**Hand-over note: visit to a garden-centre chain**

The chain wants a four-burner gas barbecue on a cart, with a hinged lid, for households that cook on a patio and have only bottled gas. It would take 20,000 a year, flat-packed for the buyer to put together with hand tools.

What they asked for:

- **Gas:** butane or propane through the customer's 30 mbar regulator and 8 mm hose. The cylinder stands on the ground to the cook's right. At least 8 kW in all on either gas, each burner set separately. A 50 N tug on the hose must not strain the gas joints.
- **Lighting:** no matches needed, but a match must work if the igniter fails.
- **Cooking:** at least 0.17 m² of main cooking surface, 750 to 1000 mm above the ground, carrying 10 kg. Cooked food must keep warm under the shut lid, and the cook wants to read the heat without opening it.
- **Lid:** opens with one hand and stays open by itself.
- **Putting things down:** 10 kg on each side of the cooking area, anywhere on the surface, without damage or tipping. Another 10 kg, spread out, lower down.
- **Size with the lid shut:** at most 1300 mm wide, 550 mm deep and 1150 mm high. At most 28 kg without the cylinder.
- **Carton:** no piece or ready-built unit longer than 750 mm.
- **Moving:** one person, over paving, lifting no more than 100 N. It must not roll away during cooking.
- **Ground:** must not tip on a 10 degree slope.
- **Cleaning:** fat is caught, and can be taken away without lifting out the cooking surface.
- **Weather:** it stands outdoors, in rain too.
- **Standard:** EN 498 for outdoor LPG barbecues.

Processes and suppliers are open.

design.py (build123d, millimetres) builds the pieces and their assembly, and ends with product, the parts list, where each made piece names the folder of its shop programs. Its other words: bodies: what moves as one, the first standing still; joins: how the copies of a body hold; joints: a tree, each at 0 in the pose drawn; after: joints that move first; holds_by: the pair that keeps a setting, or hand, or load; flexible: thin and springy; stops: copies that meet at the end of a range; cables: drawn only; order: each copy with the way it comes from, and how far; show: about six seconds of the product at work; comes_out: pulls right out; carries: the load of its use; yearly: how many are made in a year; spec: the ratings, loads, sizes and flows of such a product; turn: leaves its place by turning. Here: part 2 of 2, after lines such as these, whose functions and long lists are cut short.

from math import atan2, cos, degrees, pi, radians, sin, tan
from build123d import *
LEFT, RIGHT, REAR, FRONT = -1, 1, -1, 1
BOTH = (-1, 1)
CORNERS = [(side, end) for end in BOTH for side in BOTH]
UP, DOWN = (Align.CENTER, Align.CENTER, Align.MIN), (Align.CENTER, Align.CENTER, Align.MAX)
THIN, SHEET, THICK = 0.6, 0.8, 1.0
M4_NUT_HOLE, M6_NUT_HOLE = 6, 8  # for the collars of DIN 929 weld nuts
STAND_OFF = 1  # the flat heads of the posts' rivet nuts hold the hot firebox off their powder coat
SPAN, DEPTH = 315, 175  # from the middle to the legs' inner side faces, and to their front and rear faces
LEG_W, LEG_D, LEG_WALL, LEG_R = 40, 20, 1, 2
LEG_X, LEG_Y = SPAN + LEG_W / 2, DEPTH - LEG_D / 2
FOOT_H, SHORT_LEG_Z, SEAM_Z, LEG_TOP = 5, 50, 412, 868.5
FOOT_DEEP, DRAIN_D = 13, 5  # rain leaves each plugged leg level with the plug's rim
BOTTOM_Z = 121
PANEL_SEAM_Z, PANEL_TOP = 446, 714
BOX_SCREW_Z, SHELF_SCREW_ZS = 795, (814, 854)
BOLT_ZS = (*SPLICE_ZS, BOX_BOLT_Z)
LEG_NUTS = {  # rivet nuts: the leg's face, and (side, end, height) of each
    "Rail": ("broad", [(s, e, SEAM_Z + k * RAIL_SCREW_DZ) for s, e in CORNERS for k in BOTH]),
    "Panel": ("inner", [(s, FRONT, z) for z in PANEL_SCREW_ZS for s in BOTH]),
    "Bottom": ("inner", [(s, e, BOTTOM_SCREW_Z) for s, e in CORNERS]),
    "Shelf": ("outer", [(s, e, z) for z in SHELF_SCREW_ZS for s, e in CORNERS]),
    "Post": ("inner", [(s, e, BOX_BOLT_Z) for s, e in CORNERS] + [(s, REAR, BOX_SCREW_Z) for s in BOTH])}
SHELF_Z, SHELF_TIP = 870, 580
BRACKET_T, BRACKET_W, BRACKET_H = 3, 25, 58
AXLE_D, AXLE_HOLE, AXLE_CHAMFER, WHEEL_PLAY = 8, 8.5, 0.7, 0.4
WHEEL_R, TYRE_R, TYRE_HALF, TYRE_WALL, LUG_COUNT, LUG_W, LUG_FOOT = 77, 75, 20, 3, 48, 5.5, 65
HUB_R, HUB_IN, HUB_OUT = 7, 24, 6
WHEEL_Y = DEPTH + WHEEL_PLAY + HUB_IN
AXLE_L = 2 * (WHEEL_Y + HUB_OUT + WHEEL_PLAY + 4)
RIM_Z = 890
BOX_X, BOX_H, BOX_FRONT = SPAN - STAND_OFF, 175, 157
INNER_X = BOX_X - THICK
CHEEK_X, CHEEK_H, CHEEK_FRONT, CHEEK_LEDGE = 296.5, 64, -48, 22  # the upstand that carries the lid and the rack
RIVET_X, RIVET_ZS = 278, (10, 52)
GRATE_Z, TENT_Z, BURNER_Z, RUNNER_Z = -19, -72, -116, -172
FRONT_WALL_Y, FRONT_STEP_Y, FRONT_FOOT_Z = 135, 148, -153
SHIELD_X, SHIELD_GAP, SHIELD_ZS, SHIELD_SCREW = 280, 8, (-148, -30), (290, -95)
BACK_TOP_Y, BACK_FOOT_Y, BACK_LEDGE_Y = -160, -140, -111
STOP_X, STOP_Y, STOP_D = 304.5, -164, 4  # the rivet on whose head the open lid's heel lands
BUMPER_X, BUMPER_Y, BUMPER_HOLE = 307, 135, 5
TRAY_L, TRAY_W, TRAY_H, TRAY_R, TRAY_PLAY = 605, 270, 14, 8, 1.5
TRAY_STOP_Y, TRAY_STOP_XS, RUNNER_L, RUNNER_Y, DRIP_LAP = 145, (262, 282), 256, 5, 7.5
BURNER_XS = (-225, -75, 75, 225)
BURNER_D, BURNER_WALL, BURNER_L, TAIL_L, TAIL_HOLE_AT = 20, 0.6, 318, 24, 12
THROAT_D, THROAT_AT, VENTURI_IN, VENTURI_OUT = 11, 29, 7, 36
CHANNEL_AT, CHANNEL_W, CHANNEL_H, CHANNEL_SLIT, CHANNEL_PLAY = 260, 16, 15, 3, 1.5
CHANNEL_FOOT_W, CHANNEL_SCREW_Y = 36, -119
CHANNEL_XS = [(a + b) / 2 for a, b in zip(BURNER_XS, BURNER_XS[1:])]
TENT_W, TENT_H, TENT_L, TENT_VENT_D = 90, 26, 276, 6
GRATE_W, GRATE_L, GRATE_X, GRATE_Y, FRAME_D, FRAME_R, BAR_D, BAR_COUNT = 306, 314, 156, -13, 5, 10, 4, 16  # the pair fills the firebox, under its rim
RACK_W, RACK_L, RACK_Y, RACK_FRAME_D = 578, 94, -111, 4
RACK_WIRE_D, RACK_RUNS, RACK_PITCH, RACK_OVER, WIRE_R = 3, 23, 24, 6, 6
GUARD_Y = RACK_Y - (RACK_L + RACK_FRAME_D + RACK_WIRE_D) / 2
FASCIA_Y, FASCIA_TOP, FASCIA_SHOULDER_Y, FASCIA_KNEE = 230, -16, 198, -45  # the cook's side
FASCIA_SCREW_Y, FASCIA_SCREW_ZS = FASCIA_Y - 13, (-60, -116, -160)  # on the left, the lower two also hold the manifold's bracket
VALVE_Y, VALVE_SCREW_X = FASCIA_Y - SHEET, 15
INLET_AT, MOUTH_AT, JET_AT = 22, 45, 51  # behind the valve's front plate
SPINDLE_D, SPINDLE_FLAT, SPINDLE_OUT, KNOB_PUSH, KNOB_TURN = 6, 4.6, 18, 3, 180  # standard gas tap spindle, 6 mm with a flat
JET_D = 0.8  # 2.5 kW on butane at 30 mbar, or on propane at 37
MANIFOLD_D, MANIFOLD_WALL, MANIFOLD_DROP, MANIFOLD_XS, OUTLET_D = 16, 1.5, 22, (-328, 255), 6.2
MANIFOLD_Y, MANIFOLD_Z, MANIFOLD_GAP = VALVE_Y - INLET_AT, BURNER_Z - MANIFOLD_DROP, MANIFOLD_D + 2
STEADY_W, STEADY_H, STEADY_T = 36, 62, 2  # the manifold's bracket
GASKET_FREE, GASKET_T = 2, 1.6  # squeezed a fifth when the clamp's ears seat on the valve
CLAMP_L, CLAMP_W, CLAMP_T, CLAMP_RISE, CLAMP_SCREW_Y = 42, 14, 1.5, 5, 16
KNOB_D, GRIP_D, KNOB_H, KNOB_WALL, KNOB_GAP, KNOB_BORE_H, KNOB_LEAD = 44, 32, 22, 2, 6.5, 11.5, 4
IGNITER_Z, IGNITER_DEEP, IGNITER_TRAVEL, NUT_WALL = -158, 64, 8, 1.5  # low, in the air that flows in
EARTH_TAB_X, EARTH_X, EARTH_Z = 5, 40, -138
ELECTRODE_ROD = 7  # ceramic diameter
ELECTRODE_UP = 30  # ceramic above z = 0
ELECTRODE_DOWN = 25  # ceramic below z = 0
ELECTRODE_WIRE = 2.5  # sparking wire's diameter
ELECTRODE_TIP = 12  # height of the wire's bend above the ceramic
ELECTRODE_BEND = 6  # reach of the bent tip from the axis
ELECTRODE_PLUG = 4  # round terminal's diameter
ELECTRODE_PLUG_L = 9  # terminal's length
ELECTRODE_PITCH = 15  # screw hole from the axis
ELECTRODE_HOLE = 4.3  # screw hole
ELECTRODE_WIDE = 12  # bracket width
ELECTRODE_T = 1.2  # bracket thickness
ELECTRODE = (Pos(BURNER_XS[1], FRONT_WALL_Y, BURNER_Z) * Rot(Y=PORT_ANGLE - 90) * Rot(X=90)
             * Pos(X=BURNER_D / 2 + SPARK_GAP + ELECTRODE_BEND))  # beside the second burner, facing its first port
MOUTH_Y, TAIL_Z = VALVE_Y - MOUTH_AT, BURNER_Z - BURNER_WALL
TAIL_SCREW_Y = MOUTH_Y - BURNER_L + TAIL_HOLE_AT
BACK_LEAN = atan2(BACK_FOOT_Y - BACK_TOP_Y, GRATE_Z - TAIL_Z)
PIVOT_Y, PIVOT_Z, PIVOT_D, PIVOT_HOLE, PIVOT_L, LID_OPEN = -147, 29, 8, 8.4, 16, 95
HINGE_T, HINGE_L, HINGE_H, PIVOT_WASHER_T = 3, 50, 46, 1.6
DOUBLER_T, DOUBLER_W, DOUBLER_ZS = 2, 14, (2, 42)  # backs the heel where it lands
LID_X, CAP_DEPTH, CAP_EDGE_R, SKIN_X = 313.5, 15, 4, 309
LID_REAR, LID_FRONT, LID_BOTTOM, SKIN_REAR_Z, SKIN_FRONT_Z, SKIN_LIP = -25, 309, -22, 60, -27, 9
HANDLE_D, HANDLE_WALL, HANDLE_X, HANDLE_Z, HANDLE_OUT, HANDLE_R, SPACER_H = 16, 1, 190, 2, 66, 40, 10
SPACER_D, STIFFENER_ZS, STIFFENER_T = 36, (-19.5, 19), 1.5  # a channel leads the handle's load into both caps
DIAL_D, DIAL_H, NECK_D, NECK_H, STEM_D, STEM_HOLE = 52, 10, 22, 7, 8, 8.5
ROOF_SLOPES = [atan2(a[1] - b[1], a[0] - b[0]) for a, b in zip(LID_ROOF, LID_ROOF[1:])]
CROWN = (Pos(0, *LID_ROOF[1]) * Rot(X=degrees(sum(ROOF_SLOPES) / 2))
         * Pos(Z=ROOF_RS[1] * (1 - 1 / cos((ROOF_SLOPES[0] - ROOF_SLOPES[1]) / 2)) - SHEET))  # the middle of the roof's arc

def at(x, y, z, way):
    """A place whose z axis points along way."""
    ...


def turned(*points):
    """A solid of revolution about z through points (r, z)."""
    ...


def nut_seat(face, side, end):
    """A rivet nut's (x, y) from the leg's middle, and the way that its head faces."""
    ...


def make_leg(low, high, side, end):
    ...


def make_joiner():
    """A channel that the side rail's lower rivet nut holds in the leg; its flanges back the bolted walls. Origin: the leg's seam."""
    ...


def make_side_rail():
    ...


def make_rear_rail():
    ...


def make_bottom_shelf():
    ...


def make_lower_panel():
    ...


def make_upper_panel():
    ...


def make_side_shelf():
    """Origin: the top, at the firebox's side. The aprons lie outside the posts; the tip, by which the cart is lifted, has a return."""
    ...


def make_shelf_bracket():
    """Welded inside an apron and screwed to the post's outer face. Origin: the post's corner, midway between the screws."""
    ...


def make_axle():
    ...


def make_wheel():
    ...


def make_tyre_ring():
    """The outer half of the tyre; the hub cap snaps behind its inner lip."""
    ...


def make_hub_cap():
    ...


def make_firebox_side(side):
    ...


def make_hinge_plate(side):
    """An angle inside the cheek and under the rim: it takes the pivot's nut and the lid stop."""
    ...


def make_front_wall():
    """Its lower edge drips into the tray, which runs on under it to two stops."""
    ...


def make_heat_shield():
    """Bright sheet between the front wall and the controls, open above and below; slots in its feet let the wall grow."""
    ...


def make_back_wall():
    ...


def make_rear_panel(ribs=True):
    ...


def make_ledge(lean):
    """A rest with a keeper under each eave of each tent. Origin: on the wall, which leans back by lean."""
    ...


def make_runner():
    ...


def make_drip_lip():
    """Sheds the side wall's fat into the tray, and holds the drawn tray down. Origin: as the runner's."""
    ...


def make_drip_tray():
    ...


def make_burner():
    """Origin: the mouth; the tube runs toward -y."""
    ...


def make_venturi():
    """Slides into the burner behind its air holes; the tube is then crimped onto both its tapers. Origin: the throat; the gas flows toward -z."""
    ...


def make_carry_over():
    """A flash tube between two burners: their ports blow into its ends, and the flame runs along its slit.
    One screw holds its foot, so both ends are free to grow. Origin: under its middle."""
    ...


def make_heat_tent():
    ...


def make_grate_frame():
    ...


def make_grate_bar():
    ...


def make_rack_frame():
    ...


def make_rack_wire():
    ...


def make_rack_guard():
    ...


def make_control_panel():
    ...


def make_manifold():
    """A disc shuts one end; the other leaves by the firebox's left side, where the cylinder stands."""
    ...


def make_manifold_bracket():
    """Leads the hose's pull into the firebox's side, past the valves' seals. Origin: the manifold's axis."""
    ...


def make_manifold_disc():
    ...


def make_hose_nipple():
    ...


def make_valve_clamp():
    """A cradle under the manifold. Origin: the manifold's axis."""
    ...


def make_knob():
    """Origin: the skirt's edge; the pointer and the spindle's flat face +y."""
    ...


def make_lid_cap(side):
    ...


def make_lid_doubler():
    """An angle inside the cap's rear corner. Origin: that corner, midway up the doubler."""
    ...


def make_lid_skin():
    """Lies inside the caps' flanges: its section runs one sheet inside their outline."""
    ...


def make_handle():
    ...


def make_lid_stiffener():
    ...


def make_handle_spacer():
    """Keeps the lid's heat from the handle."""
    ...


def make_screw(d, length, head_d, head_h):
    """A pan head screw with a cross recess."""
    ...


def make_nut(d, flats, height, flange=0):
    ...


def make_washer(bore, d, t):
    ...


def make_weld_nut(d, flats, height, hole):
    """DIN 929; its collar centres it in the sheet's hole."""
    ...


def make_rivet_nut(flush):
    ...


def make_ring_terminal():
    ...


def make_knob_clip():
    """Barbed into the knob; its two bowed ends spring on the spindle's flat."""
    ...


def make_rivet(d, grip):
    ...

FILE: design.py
def make_pivot_screw():
    """ISO 7379 shoulder screw; origin: the shoulder's end."""
    top = PIVOT_L + 5.5
    with BuildPart() as screw:
        add(turned((0, -11), (2.5, -11), (3, -10.5), (3, 0), (PIVOT_D / 2, 0), (PIVOT_D / 2, PIVOT_L), (6.5, PIVOT_L), (6.5, top - 0.5), (6, top), (0, top)))
        with BuildSketch(Plane.XY.offset(top)):
            RegularPolygon(2, 6, major_radius=False)
        extrude(amount=-3.3, mode=Mode.SUBTRACT)
    return screw.part


def make_foot():
    with BuildPart() as plug:
        with BuildSketch():
            RectangleRounded(LEG_W, LEG_D, LEG_R)
        extrude(amount=FOOT_H)
        fillet(plug.edges().group_by(Axis.Z)[0], 1)
        with BuildSketch(Plane.XY.offset(FOOT_H)):
            RectangleRounded(LEG_W - 2 * LEG_WALL + 0.08, LEG_D - 2 * LEG_WALL + 0.08, LEG_R - LEG_WALL + 0.04)  # its ribs, drawn squeezed as one band
            Rectangle(LEG_W - 7, LEG_D - 7, mode=Mode.SUBTRACT)
        extrude(amount=FOOT_DEEP)
    return plug.part


def make_axle_cap():
    r = AXLE_D / 2 - 0.15  # its teeth bite into the axle
    return turned((r, 0), (8, 0), (8, 2.2), (6, 4.8), (3, 6), (0, 6.3), (0, 5.9), (3, 5.6), (5.8, 4.4), (7.6, 2), (7.6, 0.4), (r, 0.4))


def make_bumper():
    h = PIVOT_Z + LID_BOTTOM
    return turned((0, -5), (2, -5), (3.2, -THICK), (BUMPER_HOLE / 2, -THICK), (BUMPER_HOLE / 2, 0), (5, 0), (4, h), (0, h))


def make_tube_insert():
    r = HANDLE_D / 2 - HANDLE_WALL
    return turned((3, 0), (HANDLE_D / 2, 0), (HANDLE_D / 2, 1), (r, 1), (r, 14), (3, 14))  # knurl drawn as a plain seat


def make_thermometer():
    r, top = DIAL_D / 2, NECK_H + DIAL_H
    return turned((0, -50), (2, -48), (2, -14), (STEM_D / 2, -14), (STEM_D / 2, 0), (NECK_D / 2, 0), (NECK_D / 2, NECK_H), (r - 4, NECK_H),
                  (r - 2, NECK_H + 2), (r - 2, top - 6), (r, top - 6), (r, top - 2), (r - 2, top), (r - 4, top), (r - 4, top - 1), (0, top - 1))


def make_valve_body():
    """Barbecue gas valve: front plate on z = 0, spindle toward +z, saddle for the manifold at -y, jet at -z."""
    nose = BURNER_D / 2 - BURNER_WALL - 0.2
    with BuildPart() as body:
        with BuildSketch():
            SlotOverall(2 * VALVE_SCREW_X + 10, 10)
        extrude(amount=-4)
        add(turned((0, 0), (10.5, 0), (10.5, 3 - MOUTH_AT), (nose, 3 - MOUTH_AT), (nose, 1 - JET_AT), (nose - 1, -JET_AT), (0, -JET_AT)))
        with Locations((0, -7, -INLET_AT)):
            Box(CLAMP_W + 2, MANIFOLD_DROP - CLAMP_RISE - 7, 2 * CLAMP_SCREW_Y + 8, align=(Align.CENTER, Align.MAX, Align.CENTER))
        with Locations(at(0, -MANIFOLD_DROP, -INLET_AT, (1, 0, 0))):
            Hole(MANIFOLD_D / 2 + GASKET_T)
        with Locations(at(0, 0, -INLET_AT, (0, -1, 0))):
            Cylinder(OUTLET_D / 2 - 0.1, MANIFOLD_DROP - 6, align=UP)  # the spigot that enters the manifold
            Cylinder(2, MANIFOLD_DROP, align=UP, mode=Mode.SUBTRACT)
        with Locations(*[at(0, -8.5, s * CLAMP_SCREW_Y - INLET_AT, (0, -1, 0)) for s in BOTH]):
            Cylinder(2, 12, align=UP, mode=Mode.SUBTRACT)
        with GridLocations(2 * VALVE_SCREW_X, 0, 2, 1):
            Hole(2, depth=4)
        add(turned((0, 0), (3.1, 0), (3.1, -4), (5.05, -4), (5.05, -30), (1.5, -30), (1.5, 6 - JET_AT), (3, 6 - JET_AT), (3, -JET_AT), (0, -JET_AT)), mode=Mode.SUBTRACT)
    return body.part


def make_valve_plug():
    """Drawn shut. Its port meets the inlet at 90 degrees; beyond that a fine groove feeds the low flame."""
    with BuildPart() as plug:
        add(turned((3.05, -4), (5, -4), (5, -30), (1.5, -30), (1.5, 2 - INLET_AT), (0, 2 - INLET_AT), (0, -8.5 - KNOB_PUSH), (3.05, -8.5 - KNOB_PUSH)))
        with Locations(at(0, 0, -INLET_AT, (-1, 0, 0))):
            Cylinder(1.25, 6, align=UP, mode=Mode.SUBTRACT)
        with BuildSketch(Plane.YZ), Locations((5, -INLET_AT)):
            Rectangle(0.8, 0.5)
        revolve(axis=Axis.Z, revolution_arc=KNOB_TURN - 90, mode=Mode.SUBTRACT)
    return plug.part


def make_valve_spindle():
    with BuildPart() as spindle:
        with Locations((0, 0, -8)):
            Cylinder(SPINDLE_D / 2, SPINDLE_OUT + 8, align=UP)
        with Locations((0, SPINDLE_FLAT, SPINDLE_OUT)):
            Box(SPINDLE_D, SPINDLE_D, 24, mode=Mode.SUBTRACT)
    return spindle.part


def make_valve_gasket():
    """Drawn at its free thickness. Origin: the manifold's axis."""
    with BuildPart() as gasket:
        with BuildSketch(Plane.YZ):
            Circle(MANIFOLD_D / 2 + GASKET_FREE)
            Circle(MANIFOLD_D / 2, mode=Mode.SUBTRACT)
        extrude(amount=CLAMP_W, both=True)
        add(turned((OUTLET_D / 2, 0), (6, 0), (6, MANIFOLD_D), (OUTLET_D / 2, MANIFOLD_D)), mode=Mode.INTERSECT)
    return gasket.part


def make_jet():
    with BuildPart() as jet:
        add(make_nut(3, 7, 2.5))
        add(turned((1.5, -4.5), (3, -4.5), (3, 2.5), (2, 3.5), (JET_D / 2, 3.5), (JET_D / 2, 2.5), (1.5, 1.5)))
    return jet.part


def make_igniter_body():
    with BuildPart() as body:
        add(turned((0, -IGNITER_DEEP), (6.8, -IGNITER_DEEP), (6.8, -18), (8, -18), (8, 0), (11.5, 0), (11.5, 2), (10.5, 3), (5.7, 3), (5.7, -IGNITER_TRAVEL), (0, -IGNITER_TRAVEL)))
        with Locations((EARTH_TAB_X / 2, 0, -IGNITER_DEEP)):
            Box(1.2, 10, 9, align=DOWN)  # keeps the spark from jumping between the terminals
    return body.part


def make_igniter_button():
    return turned((0, 0.5), (5.5, 0.5), (5.5, 13), (4.5, 14), (0, 14))


def make_igniter_tabs():
    with BuildPart() as tabs:
        with Locations((0, 0, -IGNITER_DEEP)):
            Cylinder(1.2, 7, align=DOWN)  # high voltage
            chamfer(tabs.edges().group_by(Axis.Z)[0], 0.4)
            with Locations((EARTH_TAB_X, 0)):
                Box(0.8, 2.8, 7, align=DOWN)  # earth
    return tabs.part


def make_igniter_nut():
    with BuildPart() as nut, Locations((0, 0, -NUT_WALL - 4)):
        add(make_nut(16.04, 20, 4))
    return nut.part


def make_electrode_ceramic():
    with BuildPart() as ceramic:
        with Locations((0, 0, -ELECTRODE_DOWN)):
            Cylinder(ELECTRODE_ROD / 2, ELECTRODE_UP + ELECTRODE_DOWN, align=(Align.CENTER, Align.CENTER, Align.MIN))
        with Locations((0, 0, ELECTRODE_T)):
            Cylinder(ELECTRODE_ROD / 2 + 1.5, 4, align=(Align.CENTER, Align.CENTER, Align.MIN))  # the collar that the bracket holds
        chamfer(ceramic.edges().group_by(Axis.Z)[-1], 0.5)
        chamfer(ceramic.edges().group_by(Axis.Z)[0], 0.5)
        with Locations((0, 0, -ELECTRODE_DOWN)):
            Cylinder(ELECTRODE_WIRE / 2, ELECTRODE_UP + ELECTRODE_DOWN, align=(Align.CENTER, Align.CENTER, Align.MIN), mode=Mode.SUBTRACT)
    return ceramic.part


def make_electrode_wire():
    top = ELECTRODE_UP + ELECTRODE_TIP - ELECTRODE_WIRE / 2
    with BuildPart() as wire:
        with BuildLine() as way:
            FilletPolyline((0, 0, -ELECTRODE_DOWN), (0, 0, top), (-ELECTRODE_BEND, 0, top), radius=ELECTRODE_WIRE * 1.2)
        with BuildSketch(Plane.XY.offset(-ELECTRODE_DOWN)):
            Circle(ELECTRODE_WIRE / 2)
        sweep()
        with Locations((0, 0, -ELECTRODE_DOWN)):
            Cylinder(ELECTRODE_PLUG / 2, ELECTRODE_PLUG_L, align=(Align.CENTER, Align.CENTER, Align.MAX))  # the terminal
        chamfer(wire.edges().group_by(Axis.Z)[0], 0.5)
    return wire.part


def make_electrode_bracket():
    with BuildPart() as bracket:
        with BuildSketch():
            SlotCenterToCenter(ELECTRODE_PITCH, ELECTRODE_WIDE)
        extrude(amount=ELECTRODE_T)
        with Locations((-ELECTRODE_PITCH / 2, 0, 0)):
            Cylinder(ELECTRODE_ROD / 2 + 0.02, 5, mode=Mode.SUBTRACT)
        with Locations((ELECTRODE_PITCH / 2, 0, 0)):
            Cylinder(ELECTRODE_HOLE / 2, 5, mode=Mode.SUBTRACT)
    return bracket.part.moved(Location((ELECTRODE_PITCH / 2, 0, 0)))


if __name__ == "__main__":
    box = Pos(Z=RIM_Z)

    lid = box * Pos(0, PIVOT_Y, PIVOT_Z)
    wheels = [Plane((LEG_X, end * WHEEL_Y, WHEEL_R), x_dir=(1, 0, 0), z_dir=(0, -end, 0)).location for end in BOTH]
    outsides = [place * Rot(X=180) * Rot(Z=180 / LUG_COUNT) for place in wheels]
    valves = [box * Plane((x, VALVE_Y, BURNER_Z), x_dir=(-1, 0, 0), z_dir=(0, 1, 0)).location for x in BURNER_XS]
    manifold = box * Pos(0, MANIFOLD_Y, MANIFOLD_Z)
    igniter = box * Plane((0, FASCIA_Y, IGNITER_Z), x_dir=(1, 0, 0), z_dir=(0, 1, 0)).location
    electrode = box * ELECTRODE
    grates = [box * Pos(s * GRATE_X, GRATE_Y, GRATE_Z + FRAME_D / 2) for s in BOTH]
    rack = box * Pos(Z=CHEEK_H + RACK_FRAME_D / 2)
    earth = box * Plane((EARTH_X, FRONT_WALL_Y + THICK + SHIELD_GAP + THIN, EARTH_Z), x_dir=(-1, 0, 0), z_dir=(0, 1, 0)).location
    shield_screws = [box * at(s * SHIELD_SCREW[0], FRONT_WALL_Y, SHIELD_SCREW[1], (0, 1, 0)) for s in BOTH]
    seats = {kind: [Pos(s * LEG_X, e * LEG_Y) * at(*place, z, way) for s, e, z in nuts for place, way in [nut_seat(face, s, e)]]
             for kind, (face, nuts) in LEG_NUTS.items()}
    grips = [lid * Pos(s * HANDLE_X, LID_FRONT - SHEET, HANDLE_Z) * Rot(X=-90) for s in BOTH]
    runners = [box * Pos(0, RUNNER_Y, RUNNER_Z) * Rot(Z=turn) for turn in (180, 0)]
    bolts = [(s, e, z) for z in BOLT_ZS for s, e in CORNERS]
    flanges = [SHEET, SHEET, THIN, THIN] * 2  # rear rail and lower panel
    turns = [Rot(Y=180), Rot(), Rot(Z=180), Rot(X=180)]  # from the rear right corner to each of the four

    shelf, side_rail, runner, burner, tent = make_side_shelf(), make_side_rail(), make_runner(), make_burner(), make_heat_tent()
    wheel, tyre_ring, hub_cap, knob, clamp = make_wheel(), make_tyre_ring(), make_hub_cap(), make_knob(), make_valve_clamp()
    frame, bar, spacer, channel = make_grate_frame(), make_grate_bar(), make_handle_spacer(), make_carry_over()
    bolt, screw, flange_nut = make_screw(5, 50, 9.5, 3.7), make_screw(5, 16, 9.5, 3.7), make_nut(5, 8, 5, 11.8)
    short_screw, weld_nut, rivet_nut = make_screw(4, 8, 8, 3.1), make_weld_nut(4, 9, 3.5, M4_NUT_HOLE), make_rivet_nut(flush=True)
    assembly = Compound(children=[
        Pos(-LEG_X, -LEG_Y, FOOT_H) * make_leg(FOOT_H, SEAM_Z, LEFT, REAR),  # Rear foot leg-1
        Pos(-LEG_X, LEG_Y, FOOT_H) * make_leg(FOOT_H, SEAM_Z, LEFT, FRONT),  # Front foot leg-1
        Pos(LEG_X, -LEG_Y, SHORT_LEG_Z) * make_leg(SHORT_LEG_Z, SEAM_Z, RIGHT, REAR),  # Rear axle leg-1
        Pos(LEG_X, LEG_Y, SHORT_LEG_Z) * make_leg(SHORT_LEG_Z, SEAM_Z, RIGHT, FRONT),  # Front axle leg-1
        Pos(-LEG_X, -LEG_Y, SEAM_Z) * make_leg(SEAM_Z, LEG_TOP, LEFT, REAR),  # Rear left post-1
        Pos(-LEG_X, LEG_Y, SEAM_Z) * make_leg(SEAM_Z, LEG_TOP, LEFT, FRONT),  # Front left post-1
        Pos(LEG_X, -LEG_Y, SEAM_Z) * make_leg(SEAM_Z, LEG_TOP, RIGHT, REAR),  # Rear right post-1
        Pos(LEG_X, LEG_Y, SEAM_Z) * make_leg(SEAM_Z, LEG_TOP, RIGHT, FRONT),  # Front right post-1
        *[Pos(-LEG_X, e * LEG_Y) * make_foot() for e in BOTH],  # Foot
        *[Pos(s * (SPAN + LEG_W), 0, SEAM_Z) * Rot(Z=-90 * s) * Rot(X=90) * side_rail for s in BOTH],  # Side rail
        Pos(0, -DEPTH, SEAM_Z) * Rot(X=-90) * make_rear_rail(),  # Rear rail-1
        Pos(Z=BOTTOM_Z) * Rot(X=180) * make_bottom_shelf(),  # Bottom shelf-1
        Pos(0, DEPTH, (BOTTOM_Z + PANEL_SEAM_Z) / 2) * Rot(X=90) * make_lower_panel(),  # Lower panel-1
        Pos(0, DEPTH, (PANEL_SEAM_Z + PANEL_TOP) / 2) * Rot(X=90) * make_upper_panel(),  # Upper panel-1
        *[Rot(Z=turn) * Pos(BOX_X, 0, SHELF_Z) * shelf for turn in (180, 0)],  # Side shelf
        *[Pos(s * (SPAN + LEG_W), e * DEPTH, sum(SHELF_SCREW_ZS) / 2) * turn * Rot(X=180) * make_shelf_bracket() for (s, e), turn in zip(CORNERS, turns)],  # Shelf bracket
        *[Pos(s * LEG_X, e * LEG_Y, SEAM_Z) * Rot(Z=90 * e - 90) * make_joiner() for s, e in CORNERS],  # Joiner
        *[at(s * (SPAN + LEG_W), e * LEG_Y, z, (s, 0, 0)) * bolt for s, e, z in bolts],  # Bolt
        *[at(s * (SPAN - t), e * LEG_Y, z, (-s, 0, 0)) * flange_nut for (s, e, z), t in zip(bolts, flanges)],  # Cart nut
        *[place * rivet_nut for place in seats["Rail"]],  # Rail nut
        *[place * Pos(Z=SHEET) * screw for place in seats["Rail"]],  # Rail screw
        *[place * rivet_nut for place in seats["Panel"]],  # Panel nut
        *[place * Pos(Z=THIN) * screw for place in seats["Panel"]],  # Panel screw
        *[place * rivet_nut for place in seats["Bottom"]],  # Bottom nut
        *[place * Pos(Z=THICK) * screw for place in seats["Bottom"]],  # Bottom screw
        *[place * rivet_nut for place in seats["Shelf"]],  # Shelf nut
        *[place * Pos(Z=BRACKET_T) * screw for place in seats["Shelf"]],  # Shelf screw
        *[place * make_rivet_nut(flush=False) for place in seats["Post"]],  # Post nut
        *[place * Pos(Z=STAND_OFF + THICK) * flange_nut for place in seats["Post"][:4]],  # Firebox nut
        *[place * Pos(Z=STAND_OFF + THICK) * screw for place in seats["Post"][4:]],  # Firebox screw
        at(LEG_X, 0, WHEEL_R, (0, 1, 0)) * make_axle(),  # Axle-1
        *[place * wheel for place in wheels],  # Wheel
        *[place * tyre_ring for place in outsides],  # Tyre ring
        *[place * hub_cap for place in outsides],  # Hub cap
        *[place * Pos(Z=HUB_OUT + WHEEL_PLAY) * make_axle_cap() for place in outsides],  # Axle cap
        box * make_firebox_side(LEFT),  # Left firebox side-1
        box * make_firebox_side(RIGHT),  # Right firebox side-1
        box * make_hinge_plate(LEFT),  # Left hinge plate-1
        box * make_hinge_plate(RIGHT),  # Right hinge plate-1
        box * make_front_wall(),  # Front wall-1
        box * make_back_wall(),  # Back wall-1
        box * make_rear_panel(),  # Rear panel-1
        box * Pos(0, FRONT_WALL_Y, TENT_Z) * Rot(Z=180) * make_ledge(0),  # Front ledge-1
        box * Pos(0, BACK_FOOT_Y - (TENT_Z - TAIL_Z) * tan(BACK_LEAN), TENT_Z) * make_ledge(BACK_LEAN),  # Back ledge-1
        *[place * runner for place in runners],  # Runner
        *[place * make_drip_lip() for place in runners],  # Drip lip
        box * make_heat_shield(),  # Heat shield-1
        *[place * Pos(Z=THICK + THIN) * short_screw for place in shield_screws],  # Shield screw
        *[place * Rot(X=180) * weld_nut for place in shield_screws],  # Shield nut
        *[box * at(s * RIVET_X, -DEPTH - SHEET, z, (0, -1, 0)) * make_rivet(3, SHEET + THICK) for s in BOTH for z in RIVET_ZS],  # Rivet
        *[box * Pos(s * STOP_X, STOP_Y) * make_rivet(STOP_D, THICK + HINGE_T) for s in BOTH],  # Lid stop
        *[box * Pos(s * BUMPER_X, BUMPER_Y) * make_bumper() for s in BOTH],  # Bumper
        box * Pos(0, TRAY_STOP_Y - TRAY_W / 2, RUNNER_Z + SHEET) * make_drip_tray(),  # Drip tray-1
        *[box * Pos(x, MOUTH_Y, BURNER_Z) * burner for x in BURNER_XS],  # Burner
        *[box * at(x, MOUTH_Y - THROAT_AT, BURNER_Z, (0, 1, 0)) * make_venturi() for x in BURNER_XS],  # Venturi
        *[box * Pos(x, TAIL_SCREW_Y, BURNER_Z + BURNER_WALL) * short_screw for x in BURNER_XS],  # Burner screw
        *[box * at(x, TAIL_SCREW_Y, TAIL_Z - THICK, (0, 0, -1)) * weld_nut for x in BURNER_XS],  # Burner nut
        *[box * Pos(x, MOUTH_Y - CHANNEL_AT, TAIL_Z) * channel for x in CHANNEL_XS],  # Carry-over channel
        *[box * Pos(x, CHANNEL_SCREW_Y, TAIL_Z + THIN) * short_screw for x in CHANNEL_XS],  # Channel screw
        *[box * at(x, CHANNEL_SCREW_Y, TAIL_Z - THICK, (0, 0, -1)) * weld_nut for x in CHANNEL_XS],  # Channel nut
        *[box * Pos(x, FRONT_WALL_Y - 2 - TENT_L / 2, TENT_Z + SHEET) * tent for x in BURNER_XS],  # Heat tent
        *[place * frame for place in grates],  # Grate frame
        *[place * at(GRATE_W * ((k + 1) / (BAR_COUNT + 1) - 0.5), 0, (FRAME_D + BAR_D) / 2, (0, 1, 0)) * bar for place in grates for k in range(BAR_COUNT)],  # Grate bar
        rack * Pos(Y=RACK_Y) * Rot(Z=90) * make_rack_frame(),  # Rack frame-1
        rack * Pos(0, RACK_Y, -(RACK_FRAME_D + RACK_WIRE_D) / 2) * make_rack_wire(),  # Rack wire-1
        rack * Pos(Y=GUARD_Y) * make_rack_guard(),  # Rack guard-1
        box * make_control_panel(),  # Control panel-1
        *[box * at(s * BOX_X - STEADY_T * (s == LEFT and z in FASCIA_SCREW_ZS[1:]), FASCIA_SCREW_Y, z, (s, 0, 0)) * short_screw for s in BOTH for z in FASCIA_SCREW_ZS],  # Fascia screw
        *[box * at(s * (INNER_X - SHEET), FASCIA_SCREW_Y, z, (-s, 0, 0)) * weld_nut for s in BOTH for z in FASCIA_SCREW_ZS],  # Fascia nut
        manifold * make_manifold(),  # Manifold-1
        manifold * Plane.YZ.offset(MANIFOLD_XS[1]).location * make_manifold_disc(),  # Manifold disc-1
        manifold * Plane.YZ.offset(-BOX_X - STEADY_T).location * make_manifold_bracket(),  # Manifold bracket-1
        manifold * Plane.YZ.offset(MANIFOLD_XS[0]).location * make_hose_nipple(),  # Hose nipple-1
        *[place * make_valve_body() for place in valves],  # Valve body
        *[place * make_valve_plug() for place in valves],  # Valve plug
        *[place * make_valve_spindle() for place in valves],  # Valve spindle
        *[place * Pos(Z=-JET_AT) * Rot(X=180) * make_jet() for place in valves],  # Jet
        *[manifold * Pos(X=x) * make_valve_gasket() for x in BURNER_XS],  # Valve gasket
        *[manifold * Pos(X=x) * clamp for x in BURNER_XS],  # Valve clamp
        *[manifold * at(x, s * CLAMP_SCREW_Y, CLAMP_RISE - CLAMP_T, (0, 0, -1)) * short_screw for x in BURNER_XS for s in BOTH],  # Clamp screw
        *[place * Pos(s * VALVE_SCREW_X, 0, SHEET) * make_screw(4, 6, 7.6, 2.2) for place in valves for s in BOTH],  # Valve screw
        *[place * Pos(Z=KNOB_GAP) * knob for place in valves],  # Knob
        *[place * Pos(Z=KNOB_GAP + KNOB_LEAD) * make_knob_clip() for place in valves],  # Knob clip
        igniter * make_igniter_body(),  # Igniter body-1
        igniter * make_igniter_button(),  # Igniter button-1
        igniter * make_igniter_tabs(),  # Igniter tabs-1
        igniter * Pos(Z=NUT_WALL - SHEET) * make_igniter_nut(),  # Igniter nut-1
        earth * make_ring_terminal(),  # Earth terminal-1
        earth * Pos(Z=1.6) * short_screw,  # Earth screw-1
        earth * Pos(Z=-THIN) * Rot(X=180) * make_nut(4, 7, 3.2),  # Earth nut-1
        electrode * make_electrode_ceramic(),  # Electrode ceramic-1
        electrode * make_electrode_wire(),  # Electrode wire-1
        electrode * make_electrode_bracket(),  # Electrode bracket-1
        electrode * Pos(ELECTRODE_PITCH, 0, ELECTRODE_T) * short_screw,  # Electrode screw-1
        electrode * Pos(ELECTRODE_PITCH, 0, -THICK) * Rot(X=180) * weld_nut,  # Electrode nut-1
        lid * make_lid_skin(),  # Lid skin-1
        lid * make_lid_stiffener(),  # Lid stiffener-1
        lid * Pos(X=-LID_X) * make_lid_cap(LEFT),  # Left lid cap-1
        lid * Pos(X=LID_X) * make_lid_cap(RIGHT),  # Right lid cap-1
        *[lid * Pos(s * (LID_X - SHEET), LID_REAR + SHEET, sum(DOUBLER_ZS) / 2) * turn * make_lid_doubler() for s, turn in zip(BOTH, turns)],  # Lid doubler
        *[lid * at(s * (CHEEK_X + PIVOT_WASHER_T), 0, 0, (s, 0, 0)) * make_pivot_screw() for s in BOTH],  # Pivot screw
        *[lid * at(s * CHEEK_X, 0, 0, (s, 0, 0)) * make_washer(6.4, 12, PIVOT_WASHER_T) for s in BOTH],  # Pivot washer
        *[lid * at(s * (CHEEK_X - THICK - HINGE_T), 0, 0, (-s, 0, 0)) * make_weld_nut(6, 11, 5, M6_NUT_HOLE) for s in BOTH],  # Pivot nut
        lid * Pos(0, LID_FRONT - SHEET + SPACER_H + 1, HANDLE_Z) * make_handle(),  # Handle-1
        *[place * spacer for place in grips],  # Handle spacer
        *[place * Pos(Z=SPACER_H) * make_tube_insert() for place in grips],  # Handle insert
        *[place * Pos(Z=-SHEET - STIFFENER_T) * Rot(X=180) * make_screw(6, 20, 12, 4.6) for place in grips],  # Handle screw
        lid * CROWN * make_thermometer(),  # Thermometer-1
        lid * CROWN * Pos(Z=-SHEET - 4.03) * make_nut(STEM_D, 13, 4),  # Thermometer nut-1
    ])


def made(material, finish, *names):
    return {name: {"folder": name.lower().replace(" ", "_").replace("-", "_"), "material": material, "finish": finish} for name in names}


def bought(what, material, finish, grams, *threads):
    """threads: (male, diameter, pitch, from, to)."""
    return {"bought": what, "material": material, "finish": finish, "grams": grams,
            "threads": [dict(zip(("male", "d", "pitch", "from", "to"), t)) for t in threads]}


def copies(name, *numbers):
    """copies("Bolt", 4): Bolt-1 to Bolt-4; copies("Bolt", 5, 8): Bolt-5 to Bolt-8."""
    first, last = (1, *numbers)[-2:]
    return [f"{name}-{k}" for k in range(first, last + 1)]


def put(names, way=(0, 0, 1), travel=30):
    return {"put": names if isinstance(names, list) else [names], "from": way, "travel": travel}


def sideways(names, inward=True, travel=60):
    """Steps for copies that alternate left and right: they come from outside, or from between the legs."""
    sign = -1 if inward else 1
    return [put(names[0::2], (sign, 0, 0), travel), put(names[1::2], (-sign, 0, 0), travel)]


BLACK, SCREW_BLACK = "#262626 paint", "blackened steel"
VALVE, IGNITER = "barbecue gas valve, saddle for 16 mm tube, spindle 6, 2.5 kW", "piezo igniter M16x1.5, push button, one outlet"
SPARKER, FLANGE_NUT = "bracket spark electrode, ceramic 7 x 55, M4 screw", "serrated flange nut M5, class 8, zinc plated, DIN 6923"
NUT_THREAD, RIVET_NUT_THREAD = (False, 5, 0.8, (0, 0, 0), (0, 0, 5)), (False, 5, 0.8, (0, 0, -6.5), (0, 0, -12))
SIDES, LID_CAPS = ["Left firebox side-1", "Right firebox side-1"], ["Left lid cap-1", "Right lid cap-1"]
LEGS = ["Rear foot leg-1", "Rear axle leg-1", "Front foot leg-1", "Front axle leg-1"]
POSTS = ["Rear left post-1", "Rear right post-1", "Front left post-1", "Front right post-1"]
HINGE_PLATES = ["Left hinge plate-1", "Right hinge plate-1"]

SET_NUTS = [(f"{kind} nut-{k}", (POSTS if z > SEAM_Z else LEGS)[CORNERS.index((s, e))], nut_seat(face, s, e)[1])
            for kind, (face, nuts) in LEG_NUTS.items() for k, (s, e, z) in enumerate(nuts, 1)]  # (rivet nut, its leg half, the way it comes from)
NUMBERS = range(1, len(BURNER_XS) + 1)
GAS_Z, PIVOT = RIM_Z + BURNER_Z, [0, PIVOT_Y, RIM_Z + PIVOT_Z]
IGNITER_END, TERMINAL = (FASCIA_Y - IGNITER_DEEP - 7, RIM_Z + IGNITER_Z), (Pos(Z=RIM_Z) * ELECTRODE * Pos(Z=-ELECTRODE_DOWN - ELECTRODE_PLUG_L)).position
GRATE_LIFT = [[0, 0, 20], [0, 130, 0], [0, 0, 80]]
BURNER_TILT = {"at": [0, MOUTH_Y - 3, GAS_Z + 120], "axis": [1, 0, 0], "angle": -25}  # the tail rises as the mouth slips off the valve

product = {
    "name": "Four-burner gas barbecue cart",
    "yearly": 20000,
    "pieces": {  # black and brass fasteners are passivated zinc, and the tents' paint is vitreous enamel
        **made("mild steel S235", BLACK, "Rear foot leg", "Front foot leg", "Rear axle leg", "Front axle leg",
               "Rear left post", "Front left post", "Rear right post", "Front right post"),
        **made("steel DC01", BLACK, "Side rail", "Rear rail", "Bottom shelf", "Lower panel", "Upper panel", "Side shelf", "Left firebox side",
               "Right firebox side", "Front wall", "Back wall", "Rear panel", "Front ledge", "Back ledge", "Runner", "Control panel",
               "Left hinge plate", "Right hinge plate", "Lid skin", "Lid stiffener", "Left lid cap", "Right lid cap", "Lid doubler", "Heat tent",
               "Manifold disc", "Manifold bracket", "Drip lip"),
        **made("steel S355MC", BLACK, "Shelf bracket"),
        **made("galvanised steel DX51D", "zinc steel", "Drip tray", "Valve clamp", "Heat shield"),
        **made("stainless steel 304", "stainless steel", "Burner", "Carry-over channel", "Handle"),
        **made("mild steel S235", "chrome", "Grate frame", "Grate bar", "Rack frame", "Rack wire", "Rack guard"),
        **made("mild steel S235", BLACK, "Axle", "Manifold"),
        **made("steel DC01", "zinc steel", "Joiner"),
        **made("aluminium A380", "aluminium", "Venturi"),
        **made("brass C360", "brass", "Hose nipple"),
        **made("PP", "#202020 plastic", "Wheel", "Tyre ring", "Hub cap"),
        **made("PA6-GF30", "black plastic", "Knob"),
        **made("bakelite", "black plastic", "Handle spacer"),
        "Bolt": {"bought": "ISO7045 M5x50", "finish": SCREW_BLACK},
        **{f"{name} screw": {"bought": "ISO7045 M5x16", "finish": SCREW_BLACK} for name in ("Rail", "Panel", "Bottom", "Shelf", "Firebox")},
        "Fascia screw": {"bought": "ISO7045 M4x8", "finish": SCREW_BLACK},
        **{f"{name} screw": {"bought": "ISO7045 M4x8", "finish": "stainless steel"} for name in ("Burner", "Channel", "Electrode", "Shield", "Earth")},
        "Earth nut": {"bought": "ISO4032 M4", "finish": "stainless steel"},
        "Clamp screw": {"bought": "ISO7045 M4x8"},
        "Valve screw": {"bought": "ISO7380 M4x6"},
        "Handle screw": {"bought": "ISO7045 M6x20"},
        "Thermometer nut": {"bought": "ISO4035 M8"},
        "Pivot washer": {"bought": "ISO7089 M6", "finish": SCREW_BLACK},
        "Rivet": {"bought": "RIVET 3x1.8", "finish": SCREW_BLACK},
        "Lid stop": {"bought": "RIVET 4x4", "finish": "brass"},
        "Cart nut": bought(FLANGE_NUT, "steel, class 8", SCREW_BLACK, 2.1, NUT_THREAD),
        "Firebox nut": bought(FLANGE_NUT, "steel, class 8", "brass", 2.1, NUT_THREAD),
        **{f"{name} nut": bought("blind rivet nut M5, small countersunk head, sheet 0.5-3, steel", "zinc steel", "zinc steel", 1.6, RIVET_NUT_THREAD)
           for name in ("Rail", "Panel", "Bottom", "Shelf")},
        "Post nut": bought("blind rivet nut M5, flat head, sheet 0.5-3, steel", "zinc steel", "zinc steel", 2, RIVET_NUT_THREAD),
        **{f"{name} nut": bought("hexagon weld nut M4, DIN 929", "mild steel", BLACK, 1.2, (False, 4, 0.7, (0, 0, -0.65), (0, 0, 3.5)))
           for name in ("Burner", "Channel", "Electrode", "Shield", "Fascia")},
        "Pivot nut": bought("hexagon weld nut M6, DIN 929", "mild steel", BLACK, 3, (False, 6, 1, (0, 0, -0.65), (0, 0, 5))),
        "Earth terminal": bought("bare ring terminal 2.5 mm2, M4", "copper, tinned", "tin", 1.2),
        "Knob clip": {**bought("barbed knob spring clip for a 6 mm D spindle", "spring steel", "blackened steel", 0.4), "flexible": True},
        "Pivot screw": bought("shoulder screw 8 x 16, M6, ISO 7379, 12.9", "alloy steel 12.9", SCREW_BLACK, 14, (True, 6, 1, (0, 0, -2.5), (0, 0, -11))),
        "Foot": bought("foot plug for tube 40 x 20 x 1", "polyethylene", "#262626 plastic", 5.2),
        "Axle cap": {**bought("capped push nut for an 8 mm axle", "spring steel", "zinc steel", 1.5), "flexible": True},
        "Bumper": bought("push-in bumper 10 x 7, for a 5 mm hole, heat-stabilised silicone for 300 C", "silicone", "black rubber", 0.6),
        "Handle insert": bought("threaded tube insert M6, knurled, for tube 16 x 1", "steel", "zinc steel", 14, (False, 6, 1, (0, 0, 0), (0, 0, 14))),
        "Thermometer": bought("bimetal lid thermometer 52 mm, 50 to 350 C, M8 stem", "stainless steel", "chrome", 40, (True, 8, 1.25, (0, 0, 0), (0, 0, -14))),
        "Valve body": bought(VALVE, "aluminium", "aluminium", 50, (False, 6, 0.75, (0, 0, -JET_AT), (0, 0, 6 - JET_AT)),
                             *[(False, 4, 0.7, (s * VALVE_SCREW_X, 0, 0), (s * VALVE_SCREW_X, 0, -4)) for s in BOTH],
                             *[(False, 4, 0.7, (0, CLAMP_RISE - MANIFOLD_DROP, z), (0, -8.5, z)) for z in (CLAMP_SCREW_Y - INLET_AT, -CLAMP_SCREW_Y - INLET_AT)]),
        "Valve plug": bought(VALVE, "brass", "brass", 14),
        "Valve spindle": bought(VALVE, "steel", "zinc steel", 5.3),
        "Valve gasket": bought("saddle gasket 12 x 6.2 x 2 for gas valves", "rubber FKM", "black rubber", 0.3),
        "Jet": bought(f"gas jet M6x0.75, {JET_D:.2f} mm", "brass", "brass", 1.6, (True, 6, 0.75, (0, 0, -4.5), (0, 0, 0))),
        "Igniter body": bought(IGNITER, "glass-filled pa6", "black plastic", 15.2, (True, 16, 1.5, (0, 0, 0), (0, 0, -18))),
        "Igniter button": bought(IGNITER, "pa6", "red plastic", 1.6),
        "Igniter tabs": bought(IGNITER, "brass", "brass", 0.5),
        "Igniter nut": bought(IGNITER, "zinc steel", "zinc steel", 4.5, (False, 16, 1.5, (0, 0, -NUT_WALL), (0, 0, -NUT_WALL - 4))),
        "Electrode ceramic": bought(SPARKER, "alumina ceramic", "white glazed ceramic", 7.4),
        "Electrode wire": bought(SPARKER, "heat-resisting steel", "stainless steel", 3.4),
        "Electrode bracket": bought(SPARKER, "stainless steel 304", "stainless steel", 2.7),
    },
    "bodies": {
        "cart": ["Bottom shelf-1"],
        "lid": ["Lid skin-1", "Lid stiffener-1", *LID_CAPS, *copies("Lid doubler", 2), "Handle-1", "Thermometer-1", "Thermometer nut-1",
                *[copy for name in ("spacer", "insert", "screw") for copy in copies(f"Handle {name}", 2)]],
        "tray": ["Drip tray-1"],
        "button": ["Igniter button-1"],
        **{f"wheel {k}": [f"Wheel-{k}", f"Tyre ring-{k}", f"Hub cap-{k}"] for k in (1, 2)},
        **{f"plug {k}": [f"Valve plug-{k}"] for k in NUMBERS},
        **{f"knob {k}": [f"Valve spindle-{k}", f"Knob-{k}", f"Knob clip-{k}"] for k in NUMBERS},
    },
    "joins": [
        # Spot welds
        *[[wall, side, "weld"] for wall in ("Front wall-1", "Back wall-1") for side in SIDES],
        ["Front ledge-1", "Front wall-1", "weld"], ["Back ledge-1", "Back wall-1", "weld"],
        *[[piece, side, "weld"] for name in ("Runner", "Drip lip") for piece, side in zip(copies(name, 2), SIDES)],
        *[[plate, side, "weld"] for plate, side in zip(HINGE_PLATES, SIDES)],
        *[[piece, "Lid skin-1", "weld"] for piece in [*LID_CAPS, "Lid stiffener-1"]],
        *[[doubler, cap, "weld"] for doubler, cap in zip(copies("Lid doubler", 2), LID_CAPS)],
        *[[bracket, f"Side shelf-{k % 2 + 1}", "weld"] for k, bracket in enumerate(copies("Shelf bracket", 4))],
        # Projection welds
        *[[nut, "Back wall-1", "weld"] for nut in copies("Burner nut", 4) + copies("Channel nut", 3)],
        *[[nut, "Front wall-1", "weld"] for nut in ["Electrode nut-1", *copies("Shield nut", 2)]],
        *[[nut, "Control panel-1", "weld"] for nut in copies("Fascia nut", 6)],
        *[[nut, plate, "weld"] for nut, plate in zip(copies("Pivot nut", 2), HINGE_PLATES)],
        # Resistance welds where wires cross
        *[[f"Grate bar-{k + 1}", f"Grate frame-{k // BAR_COUNT + 1}", "weld"] for k in range(2 * BAR_COUNT)],
        ["Rack wire-1", "Rack frame-1", "weld"], ["Rack guard-1", "Rack frame-1", "weld"],
        # Gas-tight seams
        ["Manifold disc-1", "Manifold-1", "weld"], ["Manifold bracket-1", "Manifold-1", "weld"],  # TIG, all round
        ["Hose nipple-1", "Manifold-1", "solder"],  # silver-brazed by torch
        # Mechanical joins
        *[[nut, leg, "crimp"] for nut, leg, _ in SET_NUTS],  # upset with a pulling tool
        *[[f"Rail nut-{2 * k - 1}", f"Joiner-{k}", "crimp"] for k in NUMBERS],
        *[[f"Venturi-{k}", f"Burner-{k}", "crimp"] for k in NUMBERS],  # the tube's two shallow dents stay undrawn
        *[[f"Tyre ring-{k}", f"Wheel-{k}", "snap"] for k in (1, 2)], *[[f"Hub cap-{k}", f"Tyre ring-{k}", "snap"] for k in (1, 2)],
        ["Electrode bracket-1", "Electrode ceramic-1", "crimp"], ["Electrode wire-1", "Electrode ceramic-1", "glue"],  # as bought: the wire is set in ceramic cement
        *[[bumper, side, "snap"] for bumper, side in zip(copies("Bumper", 2), SIDES)],
        ["Foot-1", "Rear foot leg-1", "press"], ["Foot-2", "Front foot leg-1", "press"],
        *[[cap, "Axle-1", "clamp"] for cap in copies("Axle cap", 2)],  # spring teeth that bite
        *[[insert, "Handle-1", "press"] for insert in copies("Handle insert", 2)],
        *[[f"Knob clip-{k}", f"Knob-{k}", "press"] for k in NUMBERS], *[[f"Knob clip-{k}", f"Valve spindle-{k}", "clamp"] for k in NUMBERS],  # barbs and spring
        *[[tent, ledge, "rests"] for tent in copies("Heat tent", 4) for ledge in ("Front ledge-1", "Back ledge-1")],
        *[[frame, wall, "rests"] for frame in copies("Grate frame", 2) for wall in ("Front wall-1", "Back wall-1")],
        *[["Rack frame-1", side, "rests"] for side in SIDES],
    ],
    "joints": [
        {"name": "lid", "type": "hinge", "on": "cart", "moves": "lid", "at": PIVOT, "axis": [1, 0, 0], "range": [0, LID_OPEN], "holds_by": "hand"},
        {"name": "tray", "type": "slide", "on": "cart", "moves": "tray", "at": [0, 0, RIM_Z + RUNNER_Z], "axis": [0, -1, 0], "range": [0, TRAY_W], "comes_out": True},
        {"name": "spark", "type": "slide", "on": "cart", "moves": "button", "at": [0, FASCIA_Y, RIM_Z + IGNITER_Z], "axis": [0, -1, 0], "range": [0, IGNITER_TRAVEL]},
        *[{"name": f"wheel {k}", "type": "hinge", "on": "cart", "moves": f"wheel {k}", "at": [LEG_X, end * WHEEL_Y, WHEEL_R], "axis": [0, 1, 0]} for k, end in zip((1, 2), BOTH)],
        # Each valve's return spring, off notch and end stops stay undrawn
        *[{"name": f"gas {k}", "type": "hinge", "on": "cart", "moves": f"plug {k}", "at": [x, VALVE_Y, GAS_Z], "axis": [0, 1, 0], "range": [0, KNOB_TURN],
           "after": {f"push {k}": KNOB_PUSH}, "holds_by": [f"Valve plug-{k}", f"Valve body-{k}"]} for k, x in zip(NUMBERS, BURNER_XS)],
        *[{"name": f"push {k}", "type": "slide", "on": f"plug {k}", "moves": f"knob {k}", "at": [x, VALVE_Y, GAS_Z], "axis": [0, -1, 0], "range": [0, KNOB_PUSH]}
          for k, x in zip(NUMBERS, BURNER_XS)],
    ],
    "stops": [{"joint": "lid", "at": 0, "between": ["Right lid cap-1", "Bumper-2"]},
              {"joint": "lid", "at": LID_OPEN, "between": ["Right lid cap-1", "Lid stop-2"]},
              {"joint": "tray", "at": 0, "between": ["Drip tray-1", "Front wall-1"]}],
    "cables": [  # silicone spark lead and earth lead; their push-on sockets are left out
        {"d": 3, "finish": "white rubber", "through": [["cart", [0, *IGNITER_END], [0, -1, 0]], ["cart", [-18, 160, IGNITER_END[1] + 4], [-1, 1, 1]],
                                                       ["cart", [-40, 188, TERMINAL.Z - 8], [-1, 0, 1]], ["cart", [*TERMINAL], [0, -1, 0]]]},
        {"d": 2, "finish": "black rubber", "through": [["cart", [EARTH_TAB_X, *IGNITER_END], [0, -1, 0]],
                                                       ["cart", [EARTH_X - 14, FRONT_WALL_Y + THICK + SHIELD_GAP + THIN + 2.1, RIM_Z + EARTH_Z], [1, 0, 0]]]},
    ],
    "order": [
        {"group": "firebox", "steps": [
            put("Front wall-1"), put(["Front ledge-1", *copies("Shield nut", 2)], (0, -1, 0)), put("Electrode nut-1", (0, 1, 0)),
            {"group": "back", "steps": [put("Back wall-1"), put("Back ledge-1", (0, 1, 0)), put(copies("Burner nut", 4) + copies("Channel nut", 3), (0, 0, -1))]}, put("@back"),
            *[step for k, s in enumerate(BOTH) for step in (
                {"group": f"hinge {k + 1}", "steps": [put(HINGE_PLATES[k]), put(f"Pivot nut-{k + 1}", (-s, 0, 0))]},
                {"group": f"side {k + 1}", "steps": [put(SIDES[k]), *[put(f"{name}{k + 1}", (-s, 0, 0), 50) for name in ("Runner-", "Drip lip-", "@hinge ")]]},
                put(f"@side {k + 1}", (s, 0, 0), 50))],
            # The weldment is painted here
            put("Rear panel-1", (0, -1, 0)), put(copies("Rivet", 4), (0, -1, 0), 10), put(copies("Lid stop", 2), travel=10), put(copies("Bumper", 2), travel=10),
            {"put": ["Electrode ceramic-1", "Electrode wire-1", "Electrode bracket-1"], "path": [[0, -65, 0], [0, 0, 150]]}, put("Electrode screw-1", (0, -1, 0)),
            {"group": "shield", "steps": [put("Heat shield-1"), put("Earth terminal-1", (0, 1, 0)), put("Earth screw-1", (0, 1, 0)), put("Earth nut-1", (0, -1, 0))]},
            put("@shield", (0, 1, 0), 100), put(copies("Shield screw", 2), (0, 1, 0)),
            {"group": "controls", "steps": [
                {"group": "gas train", "steps": [
                    put("Manifold-1"), put("Manifold disc-1", (1, 0, 0)), put("Manifold bracket-1", (-1, 0, 0)), put("Hose nipple-1", (-1, 0, 0)),
                    put(copies("Valve gasket", 4)),
                    *[put([f"Valve body-{k}", f"Valve plug-{k}", f"Valve spindle-{k}"]) for k in NUMBERS],
                    put(copies("Valve clamp", 4), (0, 0, -1)), put(copies("Clamp screw", 8), (0, 0, -1)), put(copies("Jet", 4), (0, -1, 0))]},
                put("Control panel-1"), put(copies("Fascia nut", 3), (1, 0, 0)), put(copies("Fascia nut", 4, 6), (-1, 0, 0)), put("@gas train", (0, -1, 0), 90), put(copies("Valve screw", 8), (0, 1, 0)),
                *[step for k in NUMBERS for step in ({"group": f"knob {k}", "steps": [put(f"Knob-{k}"), put(f"Knob clip-{k}", (0, -1, 0))]}, put(f"@knob {k}", (0, 1, 0)))],
                put(["Igniter body-1", "Igniter button-1", "Igniter tabs-1"], (0, 1, 0), 80), put("Igniter nut-1", (0, -1, 0), 80)]},
            put("@controls", (0, 1, 0), 90), put(copies("Fascia screw", 3), (-1, 0, 0)), put(copies("Fascia screw", 4, 6), (1, 0, 0)),
            put(copies("Carry-over channel", 3), travel=200), put(copies("Channel screw", 3), travel=200),
            # The burners go in last, from above; each comes out again the same way after its one screw
            *[step for k in NUMBERS for step in ({"group": f"burner {k}", "steps": [put(f"Burner-{k}"), put(f"Venturi-{k}", (0, 1, 0), 70)]},
                                                 {"put": [f"@burner {k}"], "turn": BURNER_TILT, "path": [[0, -9, 4], [0, 0, 200]]})],
            put(copies("Burner screw", 4), travel=200)]},
        {"group": "lid", "steps": [
            *[{"group": f"cap {k + 1}", "steps": [put(LID_CAPS[k]), put(f"Lid doubler-{k + 1}", (-s, 0, 0))]} for k, s in enumerate(BOTH)],
            put("Lid skin-1"), put("Lid stiffener-1", (0, -1, 0)), *sideways(["@cap 1", "@cap 2"]),
            put("Thermometer-1", (0, -sin(sum(ROOF_SLOPES) / 2), cos(sum(ROOF_SLOPES) / 2)), 60),
            put("Thermometer nut-1", (0, sin(sum(ROOF_SLOPES) / 2), -cos(sum(ROOF_SLOPES) / 2)), 60), put(copies("Handle spacer", 2), (0, 1, 0)),
            {"group": "handle", "steps": [put("Handle-1"), put(copies("Handle insert", 2), (0, -1, 0))]},
            put("@handle", (0, 1, 0)), put(copies("Handle screw", 2), (0, -1, 0))]},
        *[{"group": f"grate {k + 1}", "steps": [put(f"Grate frame-{k + 1}"), put(copies("Grate bar", k * BAR_COUNT + 1, (k + 1) * BAR_COUNT))]} for k in (0, 1)],
        {"group": "rack", "steps": [put("Rack wire-1"), put("Rack frame-1"), put("Rack guard-1", (0, -1, 0))]},
        *[{"group": f"wheel {k}", "steps": [put(f"Wheel-{k}"), put(f"Tyre ring-{k}", (0, end, 0))]} for k, end in zip((1, 2), BOTH)],
        *[{"group": f"shelf {k}", "steps": [put(f"Side shelf-{k}"), put([f"Shelf bracket-{k}", f"Shelf bracket-{k + 2}"], (0, 0, -1), 70)]} for k in (1, 2)],
        *[{"group": leg, "steps": [put(leg), *[put(f"Joiner-{k + 1}", travel=70)] * (leg in LEGS), *[put(nut, way, 15) for nut, its, way in SET_NUTS if its == leg]]}
          for k, leg in enumerate(LEGS + POSTS)],
        # The buyer's work; the splice bolts stay slack until the firebox is in
        put("Bottom shelf-1"), *sideways([f"@{leg}" for leg in LEGS]), put(copies("Foot", 2), (0, 0, -1)), *sideways(copies("Bottom screw", 4), inward=False),
        put("Rear rail-1", (0, -1, 0)), put("Lower panel-1", (0, 1, 0)),
        *sideways(copies("Bolt", 4)), put([f"@{post}" for post in POSTS], travel=50), *sideways(copies("Bolt", 5, 8)),
        *[{"put": [f"Cart nut-{k + 1}", f"Cart nut-{k + 5}"], "path": [[-20 * s, 0, 0], [0, -60 * e, 0]]} for k, (s, e) in enumerate(CORNERS)],
        *sideways(copies("Side rail", 2)),
        *[{"put": copies("Rail screw", 2 * k + 1, 2 * k + 2), "path": [[0, -25 * e, 0], [-60 * s, 0, 0]]} for k, (s, e) in enumerate(CORNERS)],
        # Four bolts, run in finger-tight, stand in the posts as studs; the firebox rests on them, and its nuts clamp it to the rivet nuts' heads
        *sideways(copies("Bolt", 9, 12)), put("@firebox", travel=250),
        *sideways(copies("Firebox nut", 4), inward=False), *sideways(copies("Firebox screw", 2), inward=False),
        put("Upper panel-1", (0, 1, 0), 90), *sideways(copies("Panel screw", 6), inward=False),
        *sideways(["@shelf 1", "@shelf 2"]), *sideways(copies("Shelf screw", 8)),
        put("Axle-1", (0, -1, 0), AXLE_L),
        *[put(name, (0, end, 0), 40) for k, end in zip((1, 2), BOTH) for name in (f"@wheel {k}", f"Axle cap-{k}", f"Hub cap-{k}")],
        put(copies("Heat tent", 4), travel=150), {"put": ["@grate 1"], "path": [[22, 0, 0], *GRATE_LIFT]},
        {"put": ["@grate 2"], "turn": {"at": [GRATE_X + GRATE_W / 2, 0, RIM_Z + GRATE_Z + FRAME_D / 2], "axis": [0, 1, 0], "angle": 3}, "path": [[-22, 0, 0], *GRATE_LIFT]},
        put("@rack", travel=120), *sideways(copies("Pivot washer", 2), travel=10), put("@lid", travel=150), *sideways(copies("Pivot screw", 2)),
        put("Drip tray-1", (0, -1, 0), TRAY_W + 60),
    ],
    "show": [{"move": {"lid": LID_OPEN}, "seconds": 1.5}, {"move": {"push 2": KNOB_PUSH}, "seconds": 0.3}, {"move": {"gas 2": 90}, "seconds": 0.6},
             {"move": {"spark": IGNITER_TRAVEL}, "seconds": 0.3}, {"move": {"spark": 0}, "seconds": 0.3}, {"move": {"gas 2": 0}, "seconds": 0.6},
             {"move": {"push 2": 0, "tray": 180}, "seconds": 1}, {"move": {"lid": 0, "tray": 0}, "seconds": 1.5}],
    "carries": [{"on": ["Side shelf-1"], "newtons": 100}, {"on": ["Side shelf-2"], "newtons": 100},
                {"on": copies("Grate bar", 2 * BAR_COUNT), "newtons": 100}, {"on": ["Bottom shelf-1"], "newtons": 100}],
    "spec": {"size": [1160, None, None], "hot": {burner: 350 for burner in copies("Burner", 4)},
             "loads": [{"joint": "lid", "newtons": 30}, {"on": "Handle-1", "newtons": 100, "way": [0, 0, -1]},
                       {"on": "Side shelf-1", "newtons": 85, "way": [0, 0, 1], "at": [10 - SHELF_TIP, 0, SHELF_Z - THICK]}],  # lifted there to roll the cart
             # The cylinder stands beside the cart; it, its regulator and its hose are left out
             "flows": [{"of": "butane", "bar": 0.03, "in": [MANIFOLD_XS[0] - 24, MANIFOLD_Y, RIM_Z + MANIFOLD_Z], "out": [x, VALVE_Y - JET_AT + 1, GAS_Z],
                        "open": {f"gas {k}": 90}, "shut": {f"gas {k}": 0}, "bore": JET_D} for k, x in zip(NUMBERS, BURNER_XS)]},
}
